We've got a rental firm that hires equipment to conferences, schools and hospitals, and they want a telepresence robot: a screen on wheels that someone far away drives from a browser and talks through. It'll be knocked about, leaned on and set up by strangers, always indoors. Count on 100 a year. It should cost us no more than 1,900 Australian dollars to build, tablet included. Our maker is a small metal and plastics shop with no money for large moulds, and two people do all the assembly.

The van racks take it standing 1,100 mm tall with the screen down, with 20 mm to spare, on a 450 mm square. One person lifts it in, so stay under 16 kg. From there the pilot must be able to raise the screen at least 500 mm, in under half a minute, to talk to people standing. People on the spot should be able to angle it. It must do 0.5 m/s with the screen down, climb 1:12 ramps, cross 8 mm door sills, and not fall over on a ramp or in a sudden stop with the screen up. Somebody will lean a hand on a top corner of the screen: allow 100 N. Children will be around, so no finger traps and no loose cables.

The tablet is settled: 10.1 inch Android, 243 x 171 x 8 mm, 0.5 kg, with the front and rear cameras 78 mm off the screen's centre at one long edge. The pilot has to see the floor just ahead of the base, and the robot should stop by itself for obstacles in front and behind. The firm's chargers are for 12.8 V packs, so keep to that. Reckon on 24 W average for six hours, then an overnight charge, and it mustn't be able to drive off on its lead.

**Design reasoning**

**1. What the brief turns into**

Three cases size the robot: standing raised on a ramp, a hand on the head's corner, and six hours of running. I work with 12 kg where a light robot is worse and 14 kg where a heavy one is. I estimate the centre of mass, raised, at 441 mm up and 10 mm behind the column's axis.

- A 1:12 ramp is 4.8°. Stopping at 0.8 m/s² acts like another 4.7°, so the raised robot needs well over 9.5° forward.
- The corner lies 141 mm sideways and 108 mm ahead of the column, so 100 N there bends the column with 100 × 0.178 = 17.8 N m.
- 24 W × 6 h = 144 Wh.

**2. Keeping a tall robot upright on a 400 mm base**

Two driven 100 mm wheels lead, 280 mm apart, and two 50 mm castors follow 254 mm behind. Driven wheels amidships with castors at both ends would need springs on uneven floors, and a tall mast would rock on them. A single rear castor is cheaper, but when it is turned the worst way, its tipping line passes about 61 mm from the centre of mass: atan(61/441) = 8° sideways. Two castors, turned the worst way, give 104 mm and 13°.

Forward, the robot has atan(107/441) = 13.6°. For knocks beyond that, two acetal rollers stand 49 mm ahead of the axle and 10 mm off the floor. They land at about 12.6° of pitch, before the robot balances over its axle at atan(107/391) = 15.3°. They then lift the tyres, so the drives can't push it over.

The 1.5 kg battery lies low between the castors.

**3. Wheel drives**

On the ramp, 14 kg needs 11.4 N, plus about 4 N of rolling drag. At a 50 mm radius that is 0.39 N m a wheel. The planetary gearmotor gives 0.8 N m rated, and 125 rpm makes 0.65 m/s.

The wheel is dished, so the tyre runs only 17 mm from the motor's face and the gearhead's own bearings can carry it: about 42 N, or 150 N under the hand, of the 200 N allowed. That saves a separate axle and bearings. A 3 mm steel bracket on two dowels sets each wheel's direction without adjustment.

**4. A 600 mm rise from an 1,100 mm robot**

Two tubes are the cheap answer. Say the moving one starts at 190 mm, just inside the shell's neck. The fixed one must end near 790 mm, to leave room above it for a nut, the stored cable and the top plate. After 500 mm of rise only about 100 mm of overlap is left. Three tubes of 91, 84 and 77 mm, the widest on top, rise 300 mm a stage and still overlap by 187 and 201 mm.

- **Strength:** 17.8 N m on slider rows 126 mm apart is 141 N. In a plain 77 × 1.6 mm tube the moment makes about 2.5 MPa, and three times that beside a cable hole is still little. Stiffness and play govern.
- **Play:** 0.1 mm a side at the sliders is about 3 mm at the raised head. The acetal sliders therefore come in five thicknesses, 1.5 to 2.1 mm, picked to suit each set of tubes.

**5. One motor for both stages, and no brake**

A belt could draw the third tube up, but if it broke the head would drop. Instead one hollow shaft carries a left-hand Tr18 × 2 thread outside, which runs in a nut fixed on the inner tube. A second nut turns with the shaft on a right-hand Tr10 × 2 spindle that hangs from the top plate. Each turn raises each stage 2 mm.

- **Force:** 2π × 0.4 N m / 2 mm × 18% = 226 N on the lower stage, or about 110 N at the head. The outer stage and head weigh some 27 N.
- **Speed:** 360 rpm gives 24 mm/s in all, so 600 mm takes 25 s.
- **Holding:** the lead angles are 2.1° and 4.0°, so the screws lock with a friction above 0.07, which acetal on aluminium should exceed. Vibration can still make them creep: to be tested, and if they do, the lift motor needs a brake.

The motor hangs inside the inner tube and rises with the middle one. Anodised aluminium screws in acetal nuts keep the mast light.

**6. Fingers**

Lowered, the outer tube's wiper stays 25 mm above the shell's neck. With the middle tube raised, a printed guard leaves a ring of (85.4 − 77)/2 = 4.2 mm, too narrow for a child's finger of 5.6 mm.

**7. Head and floor view**

A second camera would add cost, wiring and software. The tablet already has a rear camera, so the tablet stands with its cameras at the bottom. The rear one looks into a 52 mm convex mirror on an apron bent 38° under the head. A wide-angle lens covers the front camera.

Two bought torque hinges hold the tilt: 0.6 N m against about 0.2 N m of weight. A motor for this isn't worth its price. The range is 5° down and 15° up.

**8. Skin without a large mould**

An injection tool for the shell at, say, 30,000 dollars over 300 robots adds 100 dollars to each. The shell and the head's rear cover are vacuum-formed ABS instead, which asks for draft and routed openings. The head's frame is routed from 13 mm ABS sheet. The only injection mould is the small one for the 16 sliders; the three tube sections also need extrusion dies.

**9. Supply, sensing and cables**

A 12.8 V, 14 Ah LiFePO4 pack holds 179 Wh. At 2 A it charges in about 7 h, longer while the tablet draws on the charger too. A break contact in the charging socket puts both wheel bridges to sleep. Ultrasonic pairs look forward and back.

One coil under the lift motor feeds it. The head's cable coils beside it, climbs through a conduit and coils again round the spindle. A strain relief grips each end of each coil.

**How the pieces are made**

- Chassis (4 mm), motor brackets, castor bridge and battery strap: steel, laser-cut, bent, zinc-plated.
- Yoke and head bracket: aluminium, laser-cut and bent. Foot plate, clamp plate, switch strip and roller arms: flat laser-cut aluminium.
- Tubes: extruded 6063 with ribs and screw ports in the section, sawn, drilled, anodised.
- Hubs, coupling, hollow shaft, bearing socket, nut carrier, top plate and lens ring: turned aluminium. Nuts, bush and anti-tip rollers: turned acetal. Motor guide: milled acetal. Spindle: thread-rolled.
- Wheel guards, wipers, neck guard, cable anchor and nut hood: printed nylon. Sensor holders and battery seat: printed ABS.
- Bought: motors, wheels, castors, hinges, bearing, battery, sensors, speaker, switches, tablet, lens and mirror.

**Assembly and service**

1. Build the lift drive with the inner tube, press in the sliders, and pass the middle and outer tubes up from below.
2. Fit neck guard and foot plate; bolt the column to the chassis.
3. Add rollers, wheel drives and guards, then the castor bridge, battery and boards.
4. Lower the shell over the column, push in its single 13-way plug while the shell is still raised, then set it down and drive four skirt screws.
5. Screw on the head, plug it in and close the rear cover.

For service, take out the skirt screws, raise the shell, pull its plug, free its leads from their hook and slide it up the column; the head stays on.

**Check against the brief**

- **Height 1,100 mm, 20 to spare:** met. It is 1,100 at the hard stop and 1,105 with the head tilted back. The limit switch stops the lift an estimated 8 mm higher; tilted back, that is 1,113 of 1,120, and the switching point is to be measured.
- **450 mm square:** met, 390 × 400 without the legs. They must fold into the 25 mm left at front and back and the 30 mm at each side.
- **Under 16 kg:** not yet shown. 12 kg is the working figure, and a sum by pieces comes nearer 14, without the parts still to be drawn; the first one is to be weighed.
- **Rise of 500 mm in 30 s:** met, 600 mm between hard stops in 25 s. The switches take off a little. 500 mm takes 21 s, which leaves 9 s for the legs.
- **0.5 m/s lowered:** met, 0.65. Raised, the controller allows 0.35.
- **1:12 ramp:** torque met. Parking there is missed: there is no mechanical brake, and a shorted motor can creep. Each wheel needs a spring-applied brake that holds 11.4 N × 16 / 14 × 0.05 m / 2 = 0.33 N m without power, for the 16 kg that the robot may reach. The motors' tails stand only 20 mm apart, so room for the brakes is still to be found.
- **8 mm sill:** the rollers clear it by 2 mm. From standstill the driven wheels take about 1.1 N m each of 1.5 peak, and a grip of 0.65 on the sill's edge. The castors are harder: 54 N × 1.08 = 58 N of push, which is all of the peak torque and a grip of 0.7. So it needs a run-up; to be tested. The 0.25 m between driven wheels and castors is enough for one: lowered, 0.8 m/s² over that way gives 14 × 0.8 × 0.25 = 2.8 J, and lifting the castors takes 54 × 0.008 = 0.43 J. Stopped with the castors against the sill, the pilot backs off first.
- **Not falling, raised:** met by calculation on the ramp and when stopping on it (9.5° of 13.6°); to be tested. The weak spot is a steady push, and there the need is missed: 118 N × 0.107 m / 1.61 m, about 8 N at the raised screen, lifts the castors. Legs must therefore swing out all round before the lift rises; each 10 N of push takes 10 × 1.61 / 118 = 0.14 m of reach from the centre of mass. Add 0.441 / 12 = 0.04 m once, because legs that clear a ramp's foot touch down only after 4.8° of lean. Their reach, how they fold, and what keeps the lift down until they are out are still to be worked out.
- **100 N on the corner:** the head tips to its 5° stop, which brings the hand 22 mm ahead of the axle. The robot stays standing: 100 × 0.022 = 2.2 N m against 118 × 0.107 = 12.6. One wheel then carries about 150 N, which would overload a 120 N gearhead by a quarter, so the wheel motors have one rated for 200 N. The supplier must confirm that load at standstill. The hinges' stops, the ABS frame and its inserts are to be tested.
- **Six hours at 24 W, 12.8 V:** met by calculation, 144 of 179 Wh, until age has taken a fifth of the pack; then it must be replaced.
- **Overnight charge:** not shown. Six hours take 144 / 12.8 = 11.3 Ah. That is 5.6 h at 2 A, but 12.5 h if the tablet draws its full 1.1 A throughout. Its real draw is to be measured, and the firm asked what current its chargers give.
- **No driving on the lead:** met, the plug opens the contact that keeps both wheel bridges awake, and a broken wire does the same.
- **Tablet and angling by hand:** met, a bed of 244 × 172 mm for 243 × 171, and about 7 N at the top edge.
- **Floor view and obstacle stop:** to be tested.
- **Fingers:** the gaps are met at both ends of travel. In between, a finger held against the inner tube can be caught as the middle tube comes down into its guard; only the lift's current limit, which backs it off, protects it there. Tilting the head by hand also closes the gaps between it and the column, to about 2 mm in front and 3 mm behind. In both places the need is missed, and the current limit is still to be tested. The guard must sit on springs, with a switch that reverses the lift at a light touch, and a soft gaiter must cover the gaps under the head without hiding the mirror. The guard's travel and the gaiter's shape are still to be worked out.
- **Cables:** met, all run inside.
- **Knocks, and lifting by one person:** not shown. Bumps on shell and head are to be tested, and a handhold must be added.
- **1,900 dollars at 100 a year:** not costed; pieces, dies and the two assemblers' hours, at two robots a week, must be priced before release. Formed skins, one small mould, a mirror for a camera, bought wheels and hinges, and one lift motor serve it.
- There is no emergency button. The power button cuts the drives but sits 39 mm off the floor, so a stop button within a standing person's reach must be added to its line.

I haven't yet drawn the legs, brakes, sprung guard, gaiter, handhold or stop button into the model that follows. All of them hold up its release, and together they have about 2 kg left under the limit.

design.py (build123d, millimetres) builds the pieces and their assembly, and ends with product, the parts list, where each made piece names the folder of its shop programs. Its other words: bodies: what moves as one, the first standing still; joins: how the copies of a body hold; joints: a tree, each at 0 in the pose drawn; holds_by: the pair that keeps a setting, or hand, or load; stops: copies that meet at the end of a range; couples: gears, screws, belts and cables; rolls: how it runs on the floor; cables: drawn only; order: each copy with the way it comes from, and how far; show: about six seconds of the product at work; along: threaded on before the wire is fixed; yearly: how many are made in a year; spec: the ratings, loads, sizes and flows of such a product; drives: what moves each axis; tools: tool points with their payload. Part 1 of 3:

FILE: design.py
"""Telepresence robot: two-wheel base under a formed shell, three-tube lifting column, tablet head."""
import functools
import math

from build123d import *


HEIGHT = 1100
STROKE = 300  # of each of the two stages
UP = (Align.CENTER, Align.CENTER, Align.MIN)
DOWN = (Align.CENTER, Align.CENTER, Align.MAX)
CLEAR = {1.7: 2, 2: 2.4, 3: 3.4, 4: 4.5, 5: 5.5, 6: 6.6}  # clearance holes
PITCH = {2: 0.4, 3: 0.5, 4: 0.7, 5: 0.8, 6: 1}
SINK = 2.24  # countersinks are this many screw diameters across (ISO 10642)
FLUSH = 0.1  # and their heads lie this far under the face
LEAD_IN = 0.5
GLUE = 0.1
INSERT = (4, 4)  # M3 heat-set insert
CLINCH_HOLE = 5.4  # for an M4 clinch nut

# Shell
SKIRT_Z, SHOULDER_Z, NECK_Z = 18, 92, 210
NECK_R, SHELL_WALL = 49, 2.8
DRAFT = 1.5
SHELL_HALF, CROWN_R, CORNER_R = 195, 900, 24
SHELL_FRONT, TAIL_Y = -165, 40  # the front, and the centre of the half-round tail: long enough to stand raised
SHELL_ROWS = [(SHOULDER_Z, 1), (104, 0.985), (116, 0.915), (128, 0.785), (140, 0.625), (152, 0.46), (164, 0.29), (178, 0.12), (194, 0.035), (NECK_Z, 0)]  # height, share of the way from neck to skirt
SHELL_STEPS = 20  # sections of the loft
SLOT_L, SLOT_W, SLOT_Z, SLOT_PITCH, SLOTS = 139, 7, 67.5, 14, 3
SONAR_Z, SONAR_PITCH, SONAR_HOLE = 37.5, 26, 18
BUTTON_X, BUTTON_Z, BUTTON_D = -60, 38.5, 12
JACK_X, JACK_Z, JACK_D = -41, 36.5, 8
CAN_CONE = 4.5
SKIRT_SCREW_X, SKIRT_SCREW_Z = 170, 33
TAIL_SCREW_ANGLE = 62

# Sensor holders inside the shell
CAN_D, CAN_L, CAN_MESH = 16, 12, (13, 1)
SONAR_BOARD, SONAR_SCREWS = (45, 20, 1.6), [(-20.5, -8), (20.5, 8)]
SONAR_PILOT = 1.3
SONAR_CRYSTAL, SONAR_HEADER, SONAR_PLUG = (11, 4.5, 3.5), (10.2, 3, 2.5), (10.2, 14, 2.6)  # HC-SR04: the crystal on its face at one long edge, the right-angle header on its back at the other, and the plug that stands past that edge
SONAR_RELIEF = (13, 21)  # a window between the cans, for the crystal and the header's solder tails
HOLDER_BACK = 12.5  # behind the shell's outer face
BAFFLE, BAFFLE_Z, SONAR_PAD = (156, 42), 68.5, (52, 26)
CLOTH = (146, 37, 0.5)
SPEAKER, SPEAKER_SCREWS, SPEAKER_MOUTH = (70, 31, 2), (63, 24), (56, 26)
SPEAKER_X = 42  # beside the ultrasonic sensor's plug

# Five self-adhesive clips hold the shell's leads against it
CLIP_BASE, CLIP_BORE, CLIP_L = (16, 16, 1.5), 10, 8
CLIP_X, SKIRT_CLIP = -60, (105, 78)  # on the front holder; in the tail: angle, height
ROOF_CLIPS, ROOF_CLIP_ROW, LAST_CLIP_Y = (-96, 140), 11, -15  # angles under the front and the tail, at that section of the loft; the last, under the side, takes all five leads

# Chassis
CHASSIS_T, CHASSIS_R = 4, 5  # its sheet, and the bend radius
PLATE_T, PLATE_R = 3, 3  # all other heavy sheet
CHASSIS_Z, CHASSIS_INSET = 19, 12.5
DECK_Z = CHASSIS_Z + CHASSIS_T
TAB_W, TAB_TOP = 14, 41
CHASSIS_HOLE = 56  # saves weight where the column's foot plate covers it
WHEEL_BAY, CASTOR_BAY = (29, 47), 92  # width and reach behind the axle; diameter
CHASSIS_WINDOWS, WINDOWS_Y, WINDOWS_PITCH = (34, 62), -102, 42  # three, which take weight off the front

# The three 36 mm planetary gearmotors have the same face: a 22 pilot, four M3 on 28, an 8 shaft with a flat
GEAR_D, GEAR_PILOT, GEAR_SHAFT, GEAR_FLAT, GEAR_PCD, GEAR_TAP = 36, (22, 2), (8, 24), 3.5, 28, 6
WHEEL_MOTOR_L, LIFT_MOTOR_L = (41, 113), (34, 106)  # the gearhead, and all of it
MOTOR_D, ENCODER = 35.6, (32, 15)  # the can, and the cap on its tail

# The driven wheels lead and carry nearly two thirds of the weight, more when braking. The centre of mass lies ahead of where the diagonals
# to the two castors cross, so on an uneven floor it is a castor that lifts, never a tyre. x is measured from the gearmotor's face
AXLE_Y, TRACK, WHEEL_D, TYRE_W = -97, 280, 100, 24
AXLE_Z = WHEEL_D / 2
MOTOR_FACE_X = 123
TYRE_X = TRACK / 2 - MOTOR_FACE_X
BRACKET_W, BRACKET_FOOT, BRACKET_TOP = 50, 35, 22
BRACKET_SCREWS, BRACKET_DOWELS = [(x, y) for x in (-10, -28) for y in (-17, 17)], [(-19, -17), (-19, 17)]
DOWEL, DOWEL_PLAY = (4, 8), 0.1
HUB_D, HUB_X, HUB_FLANGE, HUB_SPIGOT, HUB_PCD = 22, (6, 17), (38, 6), (16, 3), 28  # spigot and circle are the bought wheel's
RIM_D, RIM_BORE, RIM_WEB, RIM_HOLES = 84, 78, 4, (6, 57, 14)  # holes: count, circle, diameter

# Two anti-tip rollers stand ahead of the wheels and clear of the floor, so that a ramp's foot doesn't reach them. Raised, the robot lands on them
# well before it would balance over its axle; they then lift the tyres off the floor, so its drives can't pull it over
ROLLER, ROLLER_BORE, ROLLER_GAP = (20, 9.6), 6.1, 10
ROLLER_X, ROLLER_Y, ROLLER_Z = 80, AXLE_Y - 49, ROLLER_GAP + ROLLER[0] / 2  # x is the arm's outer face
ARM_T, ARM_H, ARM_NOSE, ARM_L, ARM_SCREWS = 10, 8, 6.5, 40, (20, 34)  # length and screws are measured back from the roller's axis
ROLLER_NOTCH = (29, 12)  # in the chassis: width, and reach behind the roller's axis

# A guard over each driven wheel; the shell closes its front
FENDER_WALL, FENDER_R, FENDER_X, FENDER_LIP_Z = 1.5, 53, (125, 156), 86  # radius and sides are inside
FENDER_GAP, FENDER_FOOT, FENDER_SCREWS = 1.5, (11, 2.4), [(140, 60), (163, -20)]  # to the shell; width less 2, and thickness of its feet; x, and y from the axle
HOOK_Y, HOOK_Z, HOOK_MOUTH = AXLE_Y + 32, 80, 6  # on the right guard, for the shell's leads

# Two castors behind, on the wings of a bridge whose trough holds the battery
CASTOR_H, CASTOR_WHEEL, CASTOR_TRAIL = 66, (50, 18), 18
CASTOR_PLATE, CASTOR_SCREWS = (42, 2), 32
CASTOR_X, CASTOR_Y = 84, 157
BRIDGE_HALF, BRIDGE_W, BRIDGE_FLOOR, BRIDGE_LIP, BRIDGE_SCREWS = 108, 60, (52, 112), (26, 16), (36, 56)

# Battery
BATTERY, BATTERY_Y, BATTERY_PLAY = (70, 130, 75), 146, 0.5
THIN_T, THIN_R = 1.5, 1.5  # the strap, and its bend radius
STRAP_L, STRAP_W, STRAP_SCREWS = 118, 30, (104, 16)
FOAM_T, FOAM_SQUEEZED = 3, 2
BATTERY_PAD = (60, 26)
SEAT, SEAT_GROOVE = (64, 124, 4), (86, 7, 2)  # the screws' tips stand 1 into the grooves
BATTERY_Z, WING_Z = DECK_Z + PLATE_T + SEAT[2], CASTOR_H + PLATE_T
STRAP_Z = BATTERY_Z + BATTERY[2] + FOAM_SQUEEZED

# Boards
BOARD, BOARD_SCREWS, STANDOFF = (100, 80, 1.6), (90, 70), (4.2, 12)
BOARD_X, BOARD_Y, BOARD_Z = 112, 35, CHASSIS_Z + STANDOFF[1]
POWER_PLUGS = {"battery": (-33, 31), "out": (42, 19), "link": (43, 1), "head": (43, -20), "shell": (-4.75, -33)}
DRIVE_PLUGS = {"lift": (-27, 33), "right": (0, 33), "left": (27, 33), "in": (-42, 8), "link": (-20, -33), "low": (3, -33), "high": (14, -33)}

# Column
OUTER_D, MIDDLE_D = 91, 84
INNER_D, TUBE_WALL = 77, 1.6
OUTER_Z = (237, 912)  # lowered, its wiper stays 25 clear of the shell's neck, so that no finger is pinched
MIDDLE_Z, INNER_Z = (190, 724), (31, 691)
RIB_W, RIB_H, LAND_W = 2, 1.2, 8  # in the bore, eight ribs make four tracks for the sliders and four lands take the screws
SLIDER, SLIDER_RAMP, SLIDER_PLAY = (16, 24, 1.8), (3, 0.8), 0.15
SLIDER_GRADES = (1.5, 1.65, 1.8, 1.95, 2.1)  # thicknesses from one mould with five inserts, picked to suit the gauged tubes; the middle one is drawn
PEG_HOLE, PEG_PRESS, PEG_L, PEG_PITCH = 3, 0.09, 1.5, 12
TRACK_HALF = SLIDER[0] / 2 + SLIDER_PLAY
INNER_SLIDERS, MIDDLE_SLIDERS = (520, 674), (566, 692)
SQUARE, DIAGONAL = range(0, 360, 90), range(45, 360, 90)
WIPER_T, WIPER_H, WIPER_PLAY = 2, 12, 0.3
WIPER_NOSE = (79.6, 6)
GUARD_Z, GUARD_PLAY = (160, 176, NECK_Z - 1), (0.2, 0.7)  # foot, top of the hub, mouth; play on the inner and round the middle tube
GUARD_SCREW_Z, GUARD_WINDOW = 168, (40, 16)
PORT_R, PORT_CORE, PORT_D, PORT_SLIT, PORT_TAP = 32.6, 4.2, 8.2, 2, 16  # screw ports for M5
STRIP, STRIP_X, STRIP_ANGLE, STRIP_PLAY, STRIP_LIP = (14, 2), 32.2, 45, 0.2, 1.5  # it closes a duct 2.5 deep, in which the switches' leads run
REED, REED_SCREWS = (10, 30, 4), 20
REED_BEYOND = (17, 22)  # the lower and upper switch stand so far past the magnet's travel: they open in the field that runs ahead of it, just before the hard stops
LEAD_SLOT, LEAD_SLOT_DROP, FOOT_SLOT, FOOT_SLOT_Z = (18, 6), 26, (36, 6), 62  # in the strip, under each switch and at the foot; they pass the leads' plugs
EXIT_D, RELIEF_PANEL, RELIEF_H = 12, 2.3, 6  # the hole and panel that a strain relief takes, and its head
EXITS = {"head": (225, 46, EXIT_D), "lift": (315, 46, EXIT_D), "switches": (STRIP_ANGLE, 52, 10)}  # cable holes: angle, height, diameter
EXIT_SLIT, KEYHOLES = 6, ("head", "lift")  # these two are open to the tube's end, so that their leads go in sideways with the plugs on
FOOT, FOOT_SCREWS = (116, 8), 100  # four M6 on a square

# Lift drive: Tr18 x 2 left-hand outside, Tr10 x 2 right-hand inside (DIN 103); both screws are anodised aluminium in acetal nuts, which keeps the mast light
LEAD, SHAFT_D, SHAFT_BORE, SPINDLE_D, SPINDLE_BLANK = 2, 18, 11, 10, 9
CREST_PLAY = 0.25  # every root is cut so much deeper than the crests that run in it
LIFT_MOTOR_Z = 330
BEARING, BEARING_LAND, BEARING_LIP = (15, 28, 7), 19, 25  # 6902; a shoulder up to the land touches the inner ring only, one from the lip the outer
BORE_CLIP, CLIP_PLAY = (29.4, 1.2), 0.1  # DIN 472 28: groove, thickness
GUIDE_WEB, GUIDE_SKIRT, GUIDE_PLAY, GUIDE_NOTCH_X = 6, 14, 0.25, 25.9
MAGNET, MAGNET_R, MAGNET_TAP = (8, 3.2, 4), 21.4, 8.5
COUPLING_Z, COUPLING_D = (341, 370), 26
SHAFT_Z, SHAFT_END, SHAFT_PIN_HOLE = (356, 740), 14, 3.2  # coupling and carrier each drive by a screw whose tip stands in a hole of the thin wall and presses on nothing
NUT_FLANGE, NUT_BOSS, NUT_STOP = 9.8, (30, 16), (36, 7.2)
NUT_SHOULDER, NUT_FLOAT = (6, 10), 0.5  # the lower nut floats so far each way on four shoulder screws (ISO 7379), and centres itself on the shaft
SOCKET_Z = INNER_Z[1] + NUT_FLANGE + NUT_STOP[1]
SOCKET_SEAT, PLUG_FLANGE, PLUG_PLAY = 10, 3, 0.15
SOCKET_SCREW_Z, SOCKET_WINDOW = 716, 16
LIFT_BEARING_Z = SOCKET_Z + SOCKET_SEAT - BEARING[2]
CARRIER_Z, CARRIER_D, CARRIER_PCD, CARRIER_SCREW_Z = (718, 729, 744), 32, 24, 734.5  # nose, body, top
UPPER_NUT = (16, 20, 5)  # body, height, flange
SPINDLE_Z, SPINDLE_PLAIN = (CARRIER_Z[2] - STROKE, 909), 30
BUSH = (10.8, 6)
CONDUIT, CONDUIT_R, CONDUIT_ANGLE = (12, 1), 26, 135  # its bore passes the 8 x 5 plug at the head cable's upper end
ANCHOR_Z, ANCHOR_WALL, ANCHOR_GRIP, ANCHOR_SLIT = 207, 2, 14, 5  # the cable anchor's floor, and how much of the motor's can it clamps
ANCHOR_LUGS, ANCHOR_REACH, ANCHOR_SCREW_R, ANCHOR_SLEEVE = (6, 5), 29, 24.5, (17.4, 16)  # lugs under the screw's head and with the insert; the sleeve on the conduit
HOOD_Z, HOOD_ROOM, HOOD_WALL, HOOD_NECK = (MIDDLE_Z[1] + PLUG_FLANGE, 755, 770), 36.4, 1.8, 21  # foot, underside of its deck, top of its neck
HOOD_FLANGE, HOOD_SCREW_R, HOOD_TAP = 72, 25, 6.5
BARB_ROOM = (14.4, 2.7)  # between a strain relief's panel and the conduit's end
CONDUIT_Z, CONDUIT_BREAK = (ANCHOR_Z + RELIEF_PANEL + BARB_ROOM[1], HOOD_Z[1] - BARB_ROOM[1] - 0.3), 0.4
CONDUIT_COLLAR, SPINDLE_COLLAR, COLLAR_H = (CONDUIT[0], 20), (SPINDLE_D, 18), 8
TOP_PLUG, TOP_WEB, TOP_BOSS, TOP_POCKET_R, TOP_SCREW_Z = 14, 6, (22, 8), 36, 905
TOP_Z = OUTER_Z[1] + PLUG_FLANGE
TOP_EXIT_Y = -28

# Head
HEAD_W, HEAD_H, HEAD_TOP_R, HEAD_FOOT_R = 318, 204, 18, 6
HEAD_Z = HEIGHT - HEAD_H
EDGE_SLIT, EDGE_SLIT_X, EDGE_SLIT_Z = (46, 2, 1), 155.5, 1058  # a fine slit down each upper side of the face
EDGE_NICK, EDGE_NICK_X = (7, 3, 2), 112  # and two nicks in its lower edge
FACE_Y, FRAME_T, FRAME_LIP, FRAME_EDGE = -115, 13, 3, 1
BACK_Y = FACE_Y + FRAME_T
WINDOW, WINDOW_Z, WINDOW_R, PEEP_R = (223, 139), 1011.5, 1.6, 6
NOTCH_W, NOTCH_H, NOTCH_R = 142, 25, 56
LENS_X, LENS_Z, LENS_RING_D, LENS_D = 20.5, 933.5, 37, 30.5
LENS_L, LENS_SEAT, LENS_HOLE, LENS_STOP = 14, 4, 12, 8
DISPLAY = (217, 136)  # 10.1 inch, 16:10
TABLET, TABLET_R, TABLET_PLAY = (243, 171, 8), 10, 0.5
SIDE_POCKET, SIDE_POCKET_X, PLUG_WAY = (22, 96), 141, 18
TABLET_KEYS, MICROPHONE_X = [(-88, 10), (-62, 22)], 30  # on its top edge: the power key and the volume rocker (x, length)
TOP_WAYS, TOP_WAY_L = [(-70, 56), (MICROPHONE_X, 14)], 24  # through the frame's top edge, for a finger and for sound (x, width)
SIGHT_WAY, SIGHT_WAY_Y = (80, 36), 21  # behind the notch only the lip is left, so that the rear camera sees out past it
CLAMP, CLAMP_SCREWS, CLAMP_WAIST, CLAMP_NOTCH = (286, 132, 3), (270, 116), (220, 84), (72, 12)
CLAMP_WINDOWS = [((-80, 0), (32, 64)), ((0, 19), (92, 44))]  # middle, size
TABLET_PAD, TABLET_PADS = (40, 14), (160, 86)
COVER_SCREWS = [(x, z) for x in (-154, 154) for z in (916, 1074)]
COVER_WALL, COVER_DRAFT, COVER_TAIL_R = 2, 3, 7
COVER_ROWS = [(BACK_Y, 149, 199, 14), (-92, 147, 196, 18), (-82, 138, 187, 26), (-72, 119, 171, 36), (-59, 97, 150, 43), (-38, 76, 124, 46), (0, 66, 99, 44), (40, 61, 82, 40), (68, 54, 68, 35), (84, 44, 52, 26)]  # y, half width, height, top radius
COVER_THROAT, COVER_THROAT_Y, THROAT_DEPTH, COVER_FOOT_R = 98, 24, 13, 10
APRON_W, APRON_L, APRON_Z, APRON_NECK = 140, 70, 953, 62
APRON_ANGLE = 38  # so that the mirror shows the rear camera the floor and the base's front
APRON_HOLE, APRON_WINDOW = (-35, 54.5, 5), (44, 54.5, 26, 17)  # x, way down the slope, sizes
MIRROR_D, MIRROR_DOWN, MIRROR_RIM, MIRROR_CROWN = 52, 36, (2, 3), 1.5
HEAD_BRACKET_T, HEAD_BRACKET_R, WEB, STUDS = 2, 2, (118, 40), (100, 26)
PIVOT_Y, PIVOT_Z, TILT_RANGE = -81, 980, (-5, 15)  # the axis lies close behind the head's centre of mass
HINGE_T, HINGE_R, HINGE_SCREWS, HINGE_FOOT, HINGE_PIN = 2, 15, (24, 40), (38, 22), (12, 3)  # bought torque hinges; the stop pin's radius and diameter
YOKE_HALF, YOKE_W, YOKE_SCREWS, YOKE_CHEEK = 35, 52, (48, 36), [(-68, 52), (-68, 73), (-33, 73)]
ADAPTER, ADAPTER_X, ADAPTER_SCREWS = (30, 62, 1.6), 80, 54
ADAPTER_STANDOFF = 6
WEB_Y = BACK_Y + CLAMP[2]


# ---------------------------------------------------------------- places and sketches
def polar(r, angle):
    return r * math.cos(math.radians(angle)), r * math.sin(math.radians(angle))


def grid(sizes, x=0, y=0):
    """The four corners of a hole pattern about x, y."""
    a, b = sizes if isinstance(sizes, tuple) else (sizes, sizes)
    return [(x + i * a / 2, y + j * b / 2) for i in (-1, 1) for j in (-1, 1)]


def radial(angle, r, z):
    """A place at radius r whose z points away from the axis and whose y points up."""
    return Rot(0, 0, angle) * Pos(r, 0, z) * Plane.YZ.location


def lean(z):
    """How far the skirt's draft has drawn it in at height z."""
    return (min(z, SHOULDER_Z) - SKIRT_Z) * math.tan(math.radians(DRAFT))


FRONT_ARC, TAIL_ARC = (SHELL_FRONT + CROWN_R, CROWN_R), (TAIL_Y, SHELL_HALF)  # centre's y, radius
front_angle = lambda x: math.degrees(math.asin(x / CROWN_R)) - 90
TABS = [*((FRONT_ARC, front_angle(s * SKIRT_SCREW_X)) for s in (-1, 1)), *((TAIL_ARC, 90 + s * TAIL_SCREW_ANGLE) for s in (-1, 1))]


def on_skirt(arc, angle, z):
    """A place on the outside of the skirt, z along its normal."""
    return Pos(0, arc[0]) * radial(angle, arc[1] - lean(z), z) * Rot(-DRAFT, 0, 0)


tab_back = lambda r: SHELL_WALL + TAB_W**2 / (8 * r)  # a flat tab touches the curved skirt with its edges
SKIRT_SCREWS = [on_skirt(arc, angle, SKIRT_SCREW_Z) for arc, angle in TABS]
BUTTON_AT, JACK_AT = on_skirt(FRONT_ARC, front_angle(BUTTON_X), BUTTON_Z), on_skirt(FRONT_ARC, front_angle(JACK_X), JACK_Z)
CLOTH_AT = on_skirt(FRONT_ARC, -90, SLOT_Z) * Pos(0, 0, -SHELL_WALL)
FRONT_PANEL, REAR_PANEL = radial(-90, -SHELL_FRONT, SONAR_Z), radial(90, TAIL_Y + SHELL_HALF, SONAR_Z)
DRIVES = [Pos(0, AXLE_Y, AXLE_Z) * Rot(0, 0, a) * Pos(MOTOR_FACE_X, 0, 0) for a in (0, 180)]  # left, right
AXLES = [d * Plane.YZ.location for d in DRIVES]
GEAR_SCREWS, BRACKET_HOLES, HUB_SCREWS = [polar(GEAR_PCD / 2, a) for a in SQUARE], [polar(GEAR_PCD / 2, a) for a in DIAGONAL], [polar(HUB_PCD / 2, a) for a in DIAGONAL]
on_deck = lambda spots: [tuple((d * Pos(*at)).position)[:2] for d in DRIVES for at in spots]
FROM_BELOW, DOWELS = on_deck(BRACKET_SCREWS) + grid(BRIDGE_SCREWS, 0, CASTOR_Y), on_deck(BRACKET_DOWELS)
ROLLERS = [Pos(s * ROLLER_X, ROLLER_Y, ROLLER_Z) * Rot(0, 90 * s, 0) for s in (1, -1)]  # left, right; z points outward
ARMS = [Pos(s * (ROLLER_X - ARM_T / 2), ROLLER_Y, ROLLER_Z) for s in (1, -1)]
ARM_HOLES = [(arm.position.X, ROLLER_Y + y) for arm in ARMS for y in ARM_SCREWS]
FENDER_HOLES = [(s * x, AXLE_Y + y) for s in (1, -1) for x, y in FENDER_SCREWS]
HOOK_AT = Pos(FENDER_WALL + CLIP_BORE / 2 - FENDER_X[0], HOOK_Y, HOOK_Z) * Rot(-90, 0, 0)
CASTORS = [(CASTOR_X, CASTOR_Y), (-CASTOR_X, CASTOR_Y)]  # left, right
CASTOR_HOLES, STRAP_HOLES = [at for c in CASTORS for at in grid(CASTOR_SCREWS, *c)], grid(STRAP_SCREWS, 0, BATTERY_Y)
DRIVE_AT, POWER_AT = (Pos(s * BOARD_X, BOARD_Y, BOARD_Z) * Rot(0, 0, s * 90) for s in (1, -1))
STANDOFFS = [at for s in (1, -1) for at in grid(BOARD_SCREWS[::-1], s * BOARD_X, BOARD_Y)]
MAGNET_AT = polar(MAGNET_R, STRIP_ANGLE)
CONDUIT_AT = polar(CONDUIT_R, CONDUIT_ANGLE)
HOOD_SCREWS = [polar(HOOD_SCREW_R, a) for a in (0, 180)]
LIFT_TAIL_Z = LIFT_MOTOR_Z - LIFT_MOTOR_L[1]
ANCHOR_SEAT = LIFT_TAIL_Z + ENCODER[1]
ANCHOR_SCREW = Rot(0, 0, CONDUIT_ANGLE + 180) * Pos(ANCHOR_SCREW_R, -ANCHOR_SLIT / 2 - ANCHOR_LUGS[0], ANCHOR_SEAT + ANCHOR_GRIP / 2) * Rot(90, 0, 0)
ANCHOR_INSERT = ANCHOR_SCREW * Pos(0, 0, -ANCHOR_SLIT - sum(ANCHOR_LUGS)) * Rot(180, 0, 0)
PORTS = [polar(PORT_R, a) for a in SQUARE]
CARRIER_SCREWS = [polar(CARRIER_PCD / 2, a) for a in (60, 180, 300)]
CABLE_WAYS = {name: radial(a, INNER_D / 2, z) for name, (a, z, _) in EXITS.items()}
GUARD_SCREWS = [radial(a, 0, GUARD_SCREW_Z) for a in (0, 180)]
REED_Z = [LIFT_MOTOR_Z + GUIDE_WEB + MAGNET[2] / 2 + s for s in (-REED_BEYOND[0], STROKE + REED_BEYOND[1])]
HEAD_AT = Pos(0, BACK_Y, HEAD_Z) * Rot(90, 0, 0)  # x right, y up, z to the front, from the frame's back
WINDOW_Y = WINDOW_Z - HEAD_Z
KNEE, APRON = Pos(0, WEB_Y, APRON_Z), Rot(90 + APRON_ANGLE, 0, 0)  # where the head bracket bends, and from there the apron's front face
STUD_HOLES = grid(STUDS, 0, PIVOT_Z - WINDOW_Z)
hinges = lambda turn: [Pos(0, PIVOT_Y, PIVOT_Z) * Rot(-turn, 0, 0) * Rot(0, a, 0) * Pos(YOKE_HALF, 0, 0) * Plane.YZ.location for a in (0, 180)]
HINGE_FEET, HINGE_LEAVES = hinges(0), hinges(sum(TILT_RANGE) / 2)  # the fixed leaves stand amid the range
HINGE_HOLES = [leaf * Pos(x, 0) for leaf in HINGE_LEAVES for x in HINGE_SCREWS]


def pegs(d, heights):
    """The holes for the sliders' pegs in tube d."""
    return [radial(a, d / 2, z + s * PEG_PITCH / 2) for a in DIAGONAL for z in heights for s in (-1, 1)]


def half_section(*points):
    """Half of a round piece about z, from (diameter, z) points."""
    with BuildSketch(Plane.XZ) as s:
        Polygon(*[(d / 2, z) for d, z in points], align=None)
    return s.sketch


def bent(points, t, r):
    """Side view of bent sheet: points along one face, the metal to their left, inside radius r."""
    face = [Vector(*p) for p in points]
    ways = [(b - a).normalized() for a, b in zip(face, face[1:])]
    left = [Vector(-w.Y, w.X) for w in ways]
    mitres = [left[0], *((a + b) / (1 + a.dot(b)) for a, b in zip(left, left[1:])), left[-1]]
    back = [p + m * t for p, m in zip(face, mitres)]
    with BuildSketch() as s:
        Polygon(*face, *back[::-1], align=None)
        for p, q, a, b in zip(face[1:], back[1:], ways, ways[1:]):
            for corner, radius in zip((p, q), (r + t, r) if a.cross(b).Z > 0 else (r, r + t)):
                fillet(s.vertices().sort_by_distance(corner)[0], radius)
    return s.sketch


def plan(share=1, inset=0):
    """The shell from above, between the round neck (0) and the skirt (1): crowned front, straight sides, half-round tail."""
    side = SHELL_HALF - CORNER_R
    turn = math.degrees(math.asin(side / (CROWN_R - CORNER_R)))
    corner_y = FRONT_ARC[0] - math.sqrt((CROWN_R - CORNER_R) ** 2 - side**2)
    arcs = [(0, *FRONT_ARC, -90 - turn, -90 + turn), (side, corner_y, CORNER_R, turn - 90, 0), (0, *TAIL_ARC, 0, 180), (-side, corner_y, CORNER_R, 180, 270 - turn)]
    with BuildSketch() as s:
        with BuildLine():
            made = [CenterArc((x * share, y * share), NECK_R + (r - NECK_R) * share - inset, a, b - a) for x, y, r, a, b in arcs]
            Line(made[1] @ 1, made[2] @ 0)
            Line(made[2] @ 1, made[3] @ 0)
        make_face()
    return s.sketch


def shell_rows(wall=0, below=0, above=0):
    """Height, share and inset of the skirt's edge and of each section of the roof."""
    run, flare = SHELL_HALF - NECK_R, 0.2
    flow = Edge.make_spline([Vector(run * share, z) for z, share in SHELL_ROWS], [Vector(0, 1), Vector(-flare, 1).normalized()], scale=False)
    rows = [(SKIRT_Z - below, 1, lean(SKIRT_Z - below) + wall)]
    for k in range(SHELL_STEPS + 1):
        at, way = flow @ (k / SHELL_STEPS), flow % (k / SHELL_STEPS)
        share, z = max(at.X / run, 0.002), at.Y + wall * way.X
        past = NECK_Z + above - z if k == SHELL_STEPS else 0
        rows.append((z + past, share, lean(SHOULDER_Z) * share + wall * way.Y + flare * past))
    return rows


def under_roof(arc, angle):
    """A place on the inside of the shell's roof, whose x is level and whose z points into the shell."""
    low, at, high = (Vector(0, arc[0] * share, z) + Vector(polar(NECK_R + (arc[1] - NECK_R) * share - inset, angle)) for z, share, inset in shell_rows(SHELL_WALL)[ROOF_CLIP_ROW:ROOF_CLIP_ROW + 3])
    level = Vector(polar(1, angle + 90))
    return Plane(at, x_dir=level, z_dir=(high - low).cross(level)).location


def shell_body(wall=0, below=0, above=0):
    """The shell as a solid, or the room inside it at that wall, carried on past skirt and neck."""
    sections = [Plane.XY.offset(z) * plan(share, inset) for z, share, inset in shell_rows(wall, below, above)]
    with BuildPart() as p:
        loft(sections[:2], ruled=True)
        loft(sections[1:])
    return p.part


def head_outline(half, height, top_r, foot_r, low=0):
    """The head from the front."""
    with BuildSketch() as s:
        Polygon((-half, low), (half, low), (half, height), (-half, height), align=None)
        fillet(s.vertices().group_by(Axis.Y)[-1], top_r)
        fillet(s.vertices().group_by(Axis.Y)[0], foot_r)
    return s.sketch


def tube_section(d):
    """A tube that slides: ribs either side of each slider's track, and a land for each screw."""
    bore = d / 2 - TUBE_WALL
    with BuildSketch() as s:
        with PolarLocations(d / 2, 4, DIAGONAL[0]), Locations((0, TRACK_HALF + RIB_W / 2), (0, -TRACK_HALF - RIB_W / 2)):
            Rectangle(16, RIB_W)
        with PolarLocations(d / 2, 4):
            Rectangle(16, LAND_W)
        Circle(bore + TUBE_WALL / 2, mode=Mode.INTERSECT)
        Circle(bore - RIB_H, mode=Mode.SUBTRACT)
        add(Circle(d / 2, mode=Mode.PRIVATE) - Circle(bore, mode=Mode.PRIVATE))
    return s.sketch


def inner_section():
    """The fixed tube: four open screw ports, and two grooved rails for the switch strip with the leads' duct between them."""
    bore, half = INNER_D / 2 - TUBE_WALL, STRIP[0] / 2 + STRIP_PLAY
    with BuildSketch() as s:
        with PolarLocations(PORT_R + PORT_D / 2, 4):
            SlotOverall(2 * PORT_D, PORT_D)
        with PolarLocations(STRIP_X - STRIP_PLAY - STRIP_LIP, 1, STRIP_ANGLE):
            Rectangle(8, 2 * (half + STRIP_LIP), align=(Align.MIN, Align.CENTER))
            Rectangle(8, 2 * (half - STRIP_LIP), align=(Align.MIN, Align.CENTER), mode=Mode.SUBTRACT)
        with PolarLocations(STRIP_X - STRIP_PLAY, 1, STRIP_ANGLE):
            Rectangle(STRIP[1] + 2 * STRIP_PLAY, 2 * half, align=(Align.MIN, Align.CENTER), mode=Mode.SUBTRACT)
        Circle(bore + TUBE_WALL / 2, mode=Mode.INTERSECT)
        add(Circle(INNER_D / 2, mode=Mode.PRIVATE) - Circle(bore, mode=Mode.PRIVATE))
        with PolarLocations(PORT_R, 4):
            Circle(PORT_CORE / 2, mode=Mode.SUBTRACT)
            Rectangle(PORT_D, PORT_SLIT, align=(Align.MAX, Align.CENTER), mode=Mode.SUBTRACT)
    return s.sketch


def tapped(size, depth):
    """The room of a blind tapped hole under z = 0: thread, three pitches of core hole, drill point."""
    core, end = round(size - PITCH[size], 1), depth + 3 * PITCH[size]
    with BuildPart() as p:
        revolve(half_section((0, 1), (0, -end - 0.3 * core), (core, -end), (core, -depth), (size, -depth), (size, 1)), Axis.Z)
    return p.part


def countersunk(size, depth):
    """The room of a countersunk screw whose head's top is at z = 0."""
    wide = SINK * size
    with BuildPart() as p:
        revolve(half_section((0, 0.5), (0, -depth), (CLEAR[size], -depth), (CLEAR[size], (CLEAR[size] - wide) / 2), (wide + 1, 0.5)), Axis.Z)
    return p.part


# ---------------------------------------------------------------- base
def make_shell():
    with BuildPart() as p:
        add(shell_body())
        add(shell_body(SHELL_WALL, 1, 1), mode=Mode.SUBTRACT)
        with BuildSketch(Plane(FRONT_PANEL)):
            with Locations((0, SLOT_Z - SONAR_Z)), GridLocations(0, SLOT_PITCH, 1, SLOTS):
                SlotOverall(SLOT_L, SLOT_W)
        extrude(amount=-HOLDER_BACK, mode=Mode.SUBTRACT)
        with Locations(FRONT_PANEL, REAR_PANEL), GridLocations(SONAR_PITCH, 0, 2, 1):
            Hole(SONAR_HOLE / 2, HOLDER_BACK)
        for place, d in ((BUTTON_AT, BUTTON_D + 0.2), (JACK_AT, JACK_D + 0.2), *((s, CLEAR[4]) for s in SKIRT_SCREWS)):
            with Locations(place):
                Hole(d / 2, 2 * SHELL_WALL)
    return p.part


def make_chassis():
    """The plate that carries everything, with four tabs for the shell's screws"""
    with BuildPart() as p:
        with BuildSketch(Plane.XY.offset(CHASSIS_Z)) as s:
            add(plan(1, CHASSIS_INSET))
            with Locations((0, AXLE_Y + WHEEL_BAY[1])), GridLocations(TRACK, 0, 2, 1):
                RectangleRounded(WHEEL_BAY[0], 2 * WHEEL_D, 4, align=(Align.CENTER, Align.MAX), mode=Mode.SUBTRACT)
            fillet([v for v in s.vertices() if abs(abs(abs(v.X) - TRACK / 2) - WHEEL_BAY[0] / 2) < 0.01 and v.Y < AXLE_Y], 3)
            with Locations((0, ROLLER_Y + ROLLER_NOTCH[1])), GridLocations(2 * ROLLER_X + NUT_SHOULDER[1] / 2, 0, 2, 1):
                RectangleRounded(ROLLER_NOTCH[0], 2 * ROLLER[0], 3, align=(Align.CENTER, Align.MAX), mode=Mode.SUBTRACT)
            fillet([v for v in s.vertices() if abs(abs(v.X) - ROLLER_X) < ROLLER_NOTCH[0] and v.Y < ROLLER_Y + 2], 3)
            with Locations((0, WINDOWS_Y)), GridLocations(WINDOWS_PITCH, 0, 3, 1):
                RectangleRounded(*CHASSIS_WINDOWS, 8, mode=Mode.SUBTRACT)
            for x, y in CASTORS:
                with Locations(Pos(x, y) * Rot(0, 0, math.degrees(math.atan2(y - TAIL_Y, x))) * Pos(CASTOR_BAY / 2, 0)):
                    SlotOverall(2 * CASTOR_BAY, CASTOR_BAY, mode=Mode.SUBTRACT)
            fillet([v for v in s.vertices() if v.Y > TAIL_Y + 1 and abs(math.hypot(v.X, v.Y - TAIL_Y) - SHELL_HALF + CHASSIS_INSET) < 0.01], 5)
        extrude(amount=CHASSIS_T)
        for (y, r), angle in TABS:
            inside = r - tab_back(r)
            tab = bent([(r - CHASSIS_INSET - 3, CHASSIS_Z), (inside - lean(CHASSIS_Z), CHASSIS_Z), (inside - lean(TAB_TOP), TAB_TOP)], CHASSIS_T, CHASSIS_R)
            extrude(Pos(0, y) * Rot(0, 0, angle) * (Plane.XZ * tab), TAB_W / 2, both=True)
        with Locations(*SKIRT_SCREWS):
            Hole(4 / 2, SHELL_WALL + CHASSIS_T + 1)
        for d, spots in ((CHASSIS_HOLE, [(0, 0)]), (CLEAR[4], FROM_BELOW + ARM_HOLES), (3, FENDER_HOLES), (CLEAR[6], grid(FOOT_SCREWS)), (DOWEL[0], DOWELS), (STANDOFF[0], STANDOFFS)):
            with Locations(*spots):
                Hole(d / 2, DECK_Z + 1)
    return p.part


def make_motor_bracket():
    """About the gearmotor's face and shaft; a reamed hole takes its pilot, and two dowels set the wheel's toe"""
    floor = DECK_Z - AXLE_Z
    with BuildPart() as p:
        extrude(Plane.XZ * bent([(-BRACKET_FOOT, floor), (PLATE_T, floor), (PLATE_T, BRACKET_TOP)], PLATE_T, PLATE_R), BRACKET_W / 2, both=True)
        fillet(p.edges().filter_by(Axis.X).group_by(Axis.Z)[-1], 14)
        fillet(p.edges().filter_by(Axis.Z).group_by(Axis.X)[0], 4)
        with Locations(Plane.YZ.offset(PLATE_T)):
            Hole(GEAR_PILOT[0] / 2, PLATE_T)
            with Locations(*BRACKET_HOLES):
                Hole(CLEAR[3] / 2, PLATE_T)
        with BuildSketch(Plane.XY.offset(floor)):
            with Locations(*BRACKET_SCREWS):
                Circle(4 / 2)
            with Locations(BRACKET_DOWELS[0]):
                Circle((DOWEL[0] + DOWEL_PLAY) / 2)
            with Locations(BRACKET_DOWELS[1]):
                SlotCenterToCenter(2, DOWEL[0] + DOWEL_PLAY, rotation=90)
        extrude(amount=PLATE_T, mode=Mode.SUBTRACT)
    return p.part


HUB_FACE, HUB_SCREW_X, SPIGOT_D = HUB_X[1] + HUB_FLANGE[1], sum(HUB_X) / 2, HUB_SPIGOT[0] - 0.05
HUB_END = HUB_FACE + HUB_SPIGOT[1]
HUB_FRONT = [(SPIGOT_D - 2 * LEAD_IN, HUB_END), (SPIGOT_D, HUB_END - LEAD_IN), (SPIGOT_D, HUB_FACE), (HUB_FLANGE[0], HUB_FACE)]
HUB_BACK = [(HUB_D - 2 * LEAD_IN, HUB_X[0]), (HUB_D, HUB_X[0] + LEAD_IN), (HUB_D, HUB_X[1]), (HUB_FLANGE[0], HUB_X[1])]


def make_wheel_hub():
    """Sits on the gearmotor's shaft with a set screw on the flat; its spigot centres the wheel"""
    with BuildPart() as p:
        revolve(half_section(*HUB_FRONT, *HUB_BACK[::-1], (GEAR_SHAFT[0] + 2 * LEAD_IN, HUB_X[0]), (GEAR_SHAFT[0], HUB_X[0] + LEAD_IN), (GEAR_SHAFT[0], HUB_END)), Axis.Z)
        with Locations(*[(*at, HUB_FACE) for at in HUB_SCREWS]):
            Hole(4 / 2, HUB_FLANGE[1])
        with Locations(radial(0, HUB_D / 2, HUB_SCREW_X)):
            Hole(4 / 2, HUB_D / 2)
    return p.part


def make_roller_arm():
    """About the roller's axis: it lies on the chassis, and its nose reaches down through a notch"""
    sole = DECK_Z - ROLLER_Z
    with BuildPart() as p:
        with BuildSketch(Plane.YZ) as s:
            Polygon((-ARM_NOSE, 0), (ARM_NOSE, 0), (ARM_NOSE, sole), (ARM_L, sole), (ARM_L, sole + ARM_H), (-ARM_NOSE, sole + ARM_H), align=None)
            fillet(s.vertices().group_by(Axis.Y)[-1], 2)
            fillet(s.vertices().sort_by_distance((ARM_NOSE, sole))[0], 2)
            Circle(ARM_NOSE)
            Circle(5 / 2, mode=Mode.SUBTRACT)
        extrude(amount=ARM_T / 2, both=True)
        with Locations(*[(0, y, sole + ARM_H) for y in ARM_SCREWS]):
            Hole(4 / 2, ARM_H)
    return p.part


ROLLER_OUTSIDE = [(ROLLER[0] - 2, 0), (ROLLER[0], 1), (ROLLER[0], ROLLER[1] - 1), (ROLLER[0] - 2, ROLLER[1])]
ROLLER_INSIDE = [(ROLLER_BORE + 2 * LEAD_IN, 0), (ROLLER_BORE, LEAD_IN), (ROLLER_BORE, ROLLER[1] - LEAD_IN), (ROLLER_BORE + 2 * LEAD_IN, ROLLER[1])]


def make_antitip_roller():
    """Runs on a shoulder screw (ISO 7379, 6 x 10)"""
    with BuildPart() as p:
        revolve(half_section(*ROLLER_OUTSIDE, *ROLLER_INSIDE[::-1]), Axis.Z)
    return p.part


def fender_side(wall):
    """The wheel guard from the side, or at wall = 0 the room in it: upright behind, round over the tyre, level to the shell."""
    r = FENDER_R + wall
    with BuildSketch() as s:
        with Locations((AXLE_Y, AXLE_Z)):
            Circle(r)
            Rectangle(r, AXLE_Z, align=(Align.MIN, Align.MAX))
        with Locations((AXLE_Y, 0)):
            Rectangle(WHEEL_D, FENDER_LIP_Z + wall, align=(Align.MAX, Align.MIN))
    return s.sketch


def make_left_wheel_guard():
    """Keeps every lead off the tyre; its inner wall fits round the motor bracket"""
    (inner, outer), (foot, thick) = FENDER_X, FENDER_FOOT
    with BuildPart() as p:
        extrude(Plane.YZ.offset(inner - FENDER_WALL) * fender_side(FENDER_WALL), outer - inner + 2 * FENDER_WALL, dir=(1, 0, 0))
        with BuildSketch(Plane.XY.offset(DECK_Z)):
            with Locations(*FENDER_HOLES[:2]):
                RectangleRounded(foot + 2, foot + 2, 1)
        extrude(amount=thick)
        extrude(Plane.YZ.offset(inner) * fender_side(0), outer - inner, dir=(1, 0, 0), mode=Mode.SUBTRACT)
        with BuildSketch(Plane.YZ.offset(inner)):
            with Locations((AXLE_Y, AXLE_Z + BRACKET_TOP + 0.5)):
                RectangleRounded(BRACKET_W + 1, WHEEL_D, 14, align=(Align.CENTER, Align.MAX))
        extrude(amount=-FENDER_WALL, mode=Mode.SUBTRACT)
        extrude(Plane.XY.offset(DECK_Z) * plan(1, SHELL_WALL + lean(FENDER_LIP_Z) + FENDER_GAP), WHEEL_D, dir=(0, 0, 1), mode=Mode.INTERSECT)
        with Locations(*[(x, y, DECK_Z) for x, y in FENDER_HOLES[:2]]):
            Hole(CLEAR[3] / 2, thick)
    return p.part


def make_right_wheel_guard():
    """The shell's leads snap into its hook, between their service loop and their plug"""
    with BuildPart() as p:
        add(mirror(make_left_wheel_guard(), Plane.YZ, mode=Mode.PRIVATE))
        with BuildSketch(HOOK_AT):
            Circle(CLIP_BORE / 2 + FENDER_WALL - 0.2)
            Circle(CLIP_BORE / 2 - 0.1, mode=Mode.SUBTRACT)
            Rectangle(HOOK_MOUTH, CLIP_BORE, align=(Align.CENTER, Align.MAX), mode=Mode.SUBTRACT)
        extrude(amount=CLIP_L / 2, both=True)
    return p.part


def make_castor_bridge():
    """A trough with a lip at each end for the battery, and a wing each side for a castor"""
    half, end = BATTERY[0] / 2 + BATTERY_PLAY + PLATE_T, BATTERY[1] / 2 + BATTERY_PLAY + PLATE_T
    side = [(half, DECK_Z), (half, CASTOR_H), (BRIDGE_HALF, CASTOR_H)]
    lips = [(BATTERY_Y - end, DECK_Z + BRIDGE_LIP[1]), (BATTERY_Y - end, DECK_Z), (BATTERY_Y + end, DECK_Z), (BATTERY_Y + end, DECK_Z + BRIDGE_LIP[1])]
    with BuildPart() as p:
        extrude(Plane.XZ.offset(-CASTOR_Y) * bent([*((-x, z) for x, z in side[::-1]), *side], PLATE_T, PLATE_R), BRIDGE_W / 2, both=True)
        fillet([e for e in p.edges().filter_by(Axis.Z) if abs(e.center().X) > BRIDGE_HALF - 1], 8)
        extrude(Plane.YZ * bent(lips, PLATE_T, PLATE_R), BRIDGE_LIP[0] / 2, both=True)
        with BuildSketch(Plane.XY.offset(DECK_Z)):
            with Locations((0, BATTERY_Y)):
                RectangleRounded(*BRIDGE_FLOOR, 6)
        extrude(amount=PLATE_T)
        for d, spots in ((CLINCH_HOLE, CASTOR_HOLES), (3, STRAP_HOLES), (4, grid(BRIDGE_SCREWS, 0, CASTOR_Y))):
            with Locations(*spots):
                Hole(d / 2)
    return p.part


def make_battery_strap():
    """Across the battery, with a foot on each wing"""
    half, high = BATTERY[0] / 2 + BATTERY_PLAY, STRAP_Z - WING_Z
    with BuildPart() as p:
        extrude(Plane.XZ * bent([(-STRAP_L / 2, 0), (-half, 0), (-half, high), (half, high), (half, 0), (STRAP_L / 2, 0)], THIN_T, THIN_R), STRAP_W / 2, both=True)
        fillet([e for e in p.edges().filter_by(Axis.Z) if abs(e.center().X) > STRAP_L / 2 - 1], 4)
        with Locations(*grid(STRAP_SCREWS)):
            Hole(CLEAR[3] / 2)
    return p.part


def make_battery_seat():
    """A hard insulating floor under the whole pack; two blind grooves in its underside cover the tips of the bridge's screws"""
    with BuildPart() as p:
        with BuildSketch():
            RectangleRounded(*SEAT[:2], 4)
        extrude(amount=SEAT[2])
        with BuildSketch():
            with GridLocations(BRIDGE_SCREWS[0], 0, 2, 1):
                SlotOverall(*SEAT_GROOVE[:2], rotation=90)
        extrude(amount=SEAT_GROOVE[2], mode=Mode.SUBTRACT)
    return p.part


def pad(size):
    with BuildPart() as p:
        with BuildSketch():
            RectangleRounded(*size, 3)
        extrude(amount=FOAM_T)
    return p.part


def make_battery_pad():
    """Under the strap; it presses the pack onto its seat"""
    return pad(BATTERY_PAD)


def skirt_room(arc, inset):
    """The cone of the skirt's inside, seen from a sensor panel."""
    low, high = arc[1] - inset - lean(SKIRT_Z), arc[1] - inset - lean(SHOULDER_Z)
    with BuildPart() as p:
        with Locations(Pos(0, SKIRT_Z - SONAR_Z, -arc[1]) * Rot(-90, 0, 0)):
            Cone(low, high, SHOULDER_Z - SKIRT_Z, align=UP)
    return p.part


def make_front_holder():
    """Cemented inside the skirt; carries the ultrasonic module and the speaker"""
    middle = SLOT_Z - SONAR_Z
    with BuildPart() as p:
        with BuildSketch(Plane.XY.offset(-HOLDER_BACK)):
            RectangleRounded(*SONAR_PAD, 3)
            with Locations((0, BAFFLE_Z - SONAR_Z)):
                RectangleRounded(*BAFFLE, 3)
            with GridLocations(SONAR_PITCH, 0, 2, 1):
                Circle(CAN_D / 2 + 0.25, mode=Mode.SUBTRACT)
            Rectangle(*SONAR_RELIEF, mode=Mode.SUBTRACT)
            with Locations(*SONAR_SCREWS):
                Circle(SONAR_PILOT / 2, mode=Mode.SUBTRACT)
            with Locations((SPEAKER_X, middle)):
                SlotOverall(*SPEAKER_MOUTH, mode=Mode.SUBTRACT)
            with Locations(*grid(SPEAKER_SCREWS, SPEAKER_X, middle)):
                Circle(INSERT[0] / 2, mode=Mode.SUBTRACT)
        extrude(amount=HOLDER_BACK)
        add(skirt_room(FRONT_ARC, SHELL_WALL + GLUE), mode=Mode.INTERSECT)
        with Locations((0, middle, -HOLDER_BACK)):
            recess = Box(CLOTH[0] + 1, CLOTH[1] + 0.6, HOLDER_BACK, align=UP, mode=Mode.PRIVATE)
        add(recess - skirt_room(FRONT_ARC, SHELL_WALL + CLOTH[2] + GLUE), mode=Mode.SUBTRACT)
    return p.part


def make_rear_holder():
    with BuildPart() as p:
        with BuildSketch(Plane.XY.offset(-HOLDER_BACK)):
            RectangleRounded(*SONAR_PAD, 3)
            with GridLocations(SONAR_PITCH, 0, 2, 1):
                Circle(CAN_D / 2 + 0.25, mode=Mode.SUBTRACT)
            Rectangle(*SONAR_RELIEF, mode=Mode.SUBTRACT)
            with Locations(*SONAR_SCREWS):
                Circle(SONAR_PILOT / 2, mode=Mode.SUBTRACT)
        extrude(amount=HOLDER_BACK)
        add(skirt_room(TAIL_ARC, SHELL_WALL + GLUE), mode=Mode.INTERSECT)
    return p.part


CLOTH_R = CROWN_R - SHELL_WALL - lean(SLOT_Z)


def make_grille_cloth():
    """The pale cloth behind the three slots."""
    with BuildPart() as p:
        with BuildSketch(Plane.XZ):
            with Locations((0, -CLOTH_R)):
                Circle(CLOTH_R)
                Circle(CLOTH_R - CLOTH[2], mode=Mode.SUBTRACT)
            Rectangle(CLOTH[0], 20, mode=Mode.INTERSECT)
        extrude(amount=CLOTH[1] / 2, both=True)
    return p.part


def board():
    with BuildPart() as p:
        with BuildSketch():
            RectangleRounded(*BOARD[:2], 3)
            with Locations(*grid(BOARD_SCREWS)):
                Circle(3.2 / 2, mode=Mode.SUBTRACT)
        extrude(amount=BOARD[2])
    return p.part


def make_power_board():
    """Fuses, power relay and soft start, and the speaker's amplifier with its 5 V converter"""
    return board()


def make_drive_board():
    """Controller, three H-bridges, and the interlock that holds the wheels while the charger is plugged in"""
    return board()

# ---------------------------------------------------------------- column
def make_foot_plate():
    with BuildPart() as p:
        with BuildSketch():
            RectangleRounded(FOOT[0], FOOT[0], 8)
            with Locations(*grid(FOOT_SCREWS)):
                Circle(6 / 2, mode=Mode.SUBTRACT)
        extrude(amount=FOOT[1])
        with Locations(*[Pos(*at, FLUSH) * Rot(180, 0, 0) for at in PORTS]):
            add(countersunk(5, FOOT[1] + 1), mode=Mode.SUBTRACT)
    return p.part


def make_inner_tube():
    length = INNER_Z[1] - INNER_Z[0]
    with BuildPart() as p:
        extrude(inner_section(), length)
        with Locations(*[(*at, z) for at in PORTS for z in (0, length)]):
            Hole(5 / 2, PORT_TAP)
        with Locations((0, 0, -INNER_Z[0])):
            with Locations(*pegs(INNER_D, INNER_SLIDERS)):
                Hole(PEG_HOLE / 2, TUBE_WALL + 1)
            with Locations(*[s * Pos(0, 0, INNER_D / 2) for s in GUARD_SCREWS]):
                Hole(3 / 2, INNER_D / 2 - PORT_R)
            for name, (*_, d) in EXITS.items():
                with Locations(CABLE_WAYS[name]):
                    Hole(d / 2, TUBE_WALL + 2)
            with Locations(*[CABLE_WAYS[name] for name in KEYHOLES]):
                Box(EXIT_SLIT, 2 * EXIT_D, TUBE_WALL + 2, align=(Align.CENTER, Align.MAX, Align.MAX), mode=Mode.SUBTRACT)
    return p.part


def make_middle_tube():
    with BuildPart() as p:
        extrude(tube_section(MIDDLE_D), MIDDLE_Z[1] - MIDDLE_Z[0])
        with Locations((0, 0, -MIDDLE_Z[0])), Locations(*pegs(MIDDLE_D, MIDDLE_SLIDERS)):
            Hole(PEG_HOLE / 2, TUBE_WALL + 1)
        with Locations(*[radial(a, MIDDLE_D / 2 - FLUSH, SOCKET_SCREW_Z - MIDDLE_Z[0]) for a in SQUARE]):
            add(countersunk(3, TUBE_WALL + RIB_H + 1), mode=Mode.SUBTRACT)
    return p.part


def make_outer_tube():
    with BuildPart() as p:
        extrude(tube_section(OUTER_D), OUTER_Z[1] - OUTER_Z[0])
        with Locations(*[radial(a, OUTER_D / 2 - FLUSH, TOP_SCREW_Z - OUTER_Z[0]) for a in SQUARE]):
            add(countersunk(3, TUBE_WALL + RIB_H + 1), mode=Mode.SUBTRACT)
    return p.part


def make_slider(thick=SLIDER[2]):
    """One pad serves both pairs of tubes: its back has the larger radius, its face the smaller. Two pegs are pressed into the tube, and a ramp at each end leads the next tube on"""
    face_r, peg, (run, fall) = INNER_D / 2 + SLIDER[2], PEG_HOLE + PEG_PRESS, SLIDER_RAMP
    half = SLIDER[1] / 2
    with BuildPart() as p:
        with BuildSketch(Plane.XY.offset(thick - face_r)):
            Polygon((0, -half), (face_r - fall, -half), (face_r, run - half), (face_r, half - run), (face_r - fall, half), (0, half), align=None)
        revolve(axis=Axis((0, 0, thick - face_r), (0, -1, 0)), revolution_arc=180)
        with Locations((0, 0, -MIDDLE_D / 2)):
            Cylinder(MIDDLE_D / 2, 2 * SLIDER[1], rotation=(90, 0, 0), mode=Mode.SUBTRACT)
        with BuildSketch():
            RectangleRounded(*SLIDER[:2], 3)
        extrude(amount=2 * thick, both=True, mode=Mode.INTERSECT)
        for s in (-1, 1):
            revolve(Pos(0, s * PEG_PITCH / 2) * half_section((0, 0.5), (0, -PEG_L), (peg - 0.6, -PEG_L), (peg, 0.3 - PEG_L), (peg, 0.5)), Axis((0, s * PEG_PITCH / 2, 0), (0, 0, 1)))
    return p.part


def wiper(d, on):
    """Closes the mouth of tube d round the tube that it slides on; its tongues lie in the tracks."""
    with BuildPart() as p:
        with BuildSketch():
            with PolarLocations(d / 2, 4, DIAGONAL[0]):
                Rectangle(16, SLIDER[0] - 0.2)
            Circle(d / 2 - TUBE_WALL - GLUE, mode=Mode.INTERSECT)
        extrude(amount=WIPER_H)
        Cylinder(d / 2, WIPER_T, align=DOWN)
        Hole(on / 2 + WIPER_PLAY)
    return p.part


def make_outer_wiper():
    return wiper(OUTER_D, MIDDLE_D)


def make_middle_wiper():
    """Its conical nose leads the middle tube into the neck guard"""
    bore, tip = INNER_D + 2 * WIPER_PLAY, -WIPER_T - WIPER_NOSE[1]
    with BuildPart() as p:
        add(wiper(MIDDLE_D, INNER_D))
        revolve(half_section((bore, -WIPER_T), (bore, tip), (WIPER_NOSE[0], tip), (MIDDLE_D, -WIPER_T)), Axis.Z)
    return p.part


def make_neck_guard():
    """A cup on the inner tube that fills the shell's neck. With the middle tube raised, a ring of 4.2 is left, which a child's finger (5.6) can't enter; dirt falls out at the windows"""
    (foot, hub, mouth), bore, cup = GUARD_Z, INNER_D + 2 * GUARD_PLAY[0], MIDDLE_D + 2 * GUARD_PLAY[1]
    with BuildPart() as p:
        revolve(half_section((bore, foot), (OUTER_D, foot), (OUTER_D, mouth - LEAD_IN), (OUTER_D - 2 * LEAD_IN, mouth), (cup + 2 * LEAD_IN, mouth), (cup, mouth - LEAD_IN), (cup, hub), (bore + 2 * LEAD_IN, hub), (bore, hub - LEAD_IN)), Axis.Z)
        with BuildSketch(Plane.XZ):
            with Locations((0, hub + 1 + GUARD_WINDOW[1] / 2)):
                RectangleRounded(*GUARD_WINDOW, 4)
        extrude(amount=OUTER_D, both=True, mode=Mode.SUBTRACT)
        with Locations(*[s * Pos(0, 0, OUTER_D / 2 - FLUSH) for s in GUARD_SCREWS]):
            add(countersunk(3, (OUTER_D - INNER_D) / 2 + 1), mode=Mode.SUBTRACT)
    return p.part


def make_switch_strip():
    """Slides into the inner tube's rails, between foot plate and lower nut; each lead dives behind it just under its switch"""
    with BuildPart() as p:
        with BuildSketch():
            Rectangle(STRIP[0], INNER_Z[1] - INNER_Z[0] - 0.6, align=(Align.CENTER, Align.MIN))
            with Locations(*[(0, z - INNER_Z[0]) for z in REED_Z]), GridLocations(0, REED_SCREWS, 1, 2):
                Circle(2 / 2, mode=Mode.SUBTRACT)
            for z, size in ((FOOT_SLOT_Z, FOOT_SLOT), *((z - LEAD_SLOT_DROP, LEAD_SLOT) for z in REED_Z)):
                with Locations((0, z - INNER_Z[0])):
                    SlotOverall(*size, rotation=90, mode=Mode.SUBTRACT)
        extrude(amount=STRIP[1])
    return p.part


def guide_outline():
    with BuildSketch() as s:
        Circle(INNER_D / 2 - TUBE_WALL - GUIDE_PLAY)
        with PolarLocations(PORT_R + PORT_D / 2, 4):
            SlotOverall(2 * (PORT_D + GUIDE_PLAY), PORT_D + 2 * GUIDE_PLAY, mode=Mode.SUBTRACT)
        with PolarLocations(GUIDE_NOTCH_X + 10, 1, STRIP_ANGLE):
            RectangleRounded(20, STRIP[0] + 2 * (STRIP_PLAY + STRIP_LIP + 0.6), 3.5, mode=Mode.SUBTRACT)
    return s.sketch


GUIDE_SCREW_Z = (GUIDE_WEB - GUIDE_SKIRT) / 2


def make_motor_guide():
    """Slides on the screw ports and takes the lift motor's torque"""
    with BuildPart() as p:
        extrude(Plane.XY.offset(-GUIDE_SKIRT) * guide_outline(), GUIDE_SKIRT + GUIDE_WEB)
        Cylinder(GEAR_D / 2 + 0.2, GUIDE_SKIRT, align=DOWN, mode=Mode.SUBTRACT)
        Hole(GEAR_PILOT[0] / 2)
        with Locations(*GEAR_SCREWS):
            Hole(3.2 / 2)
        with Locations(CONDUIT_AT):
            Hole(CONDUIT[0] / 2 + 0.05)
        with Locations((*MAGNET_AT, GUIDE_WEB)):
            add(tapped(3, MAGNET_TAP), mode=Mode.SUBTRACT)
        with Locations(radial(CONDUIT_ANGLE, INNER_D / 2, GUIDE_SCREW_Z)):
            Hole(3 / 2, INNER_D / 2 - CONDUIT_R)
    return p.part
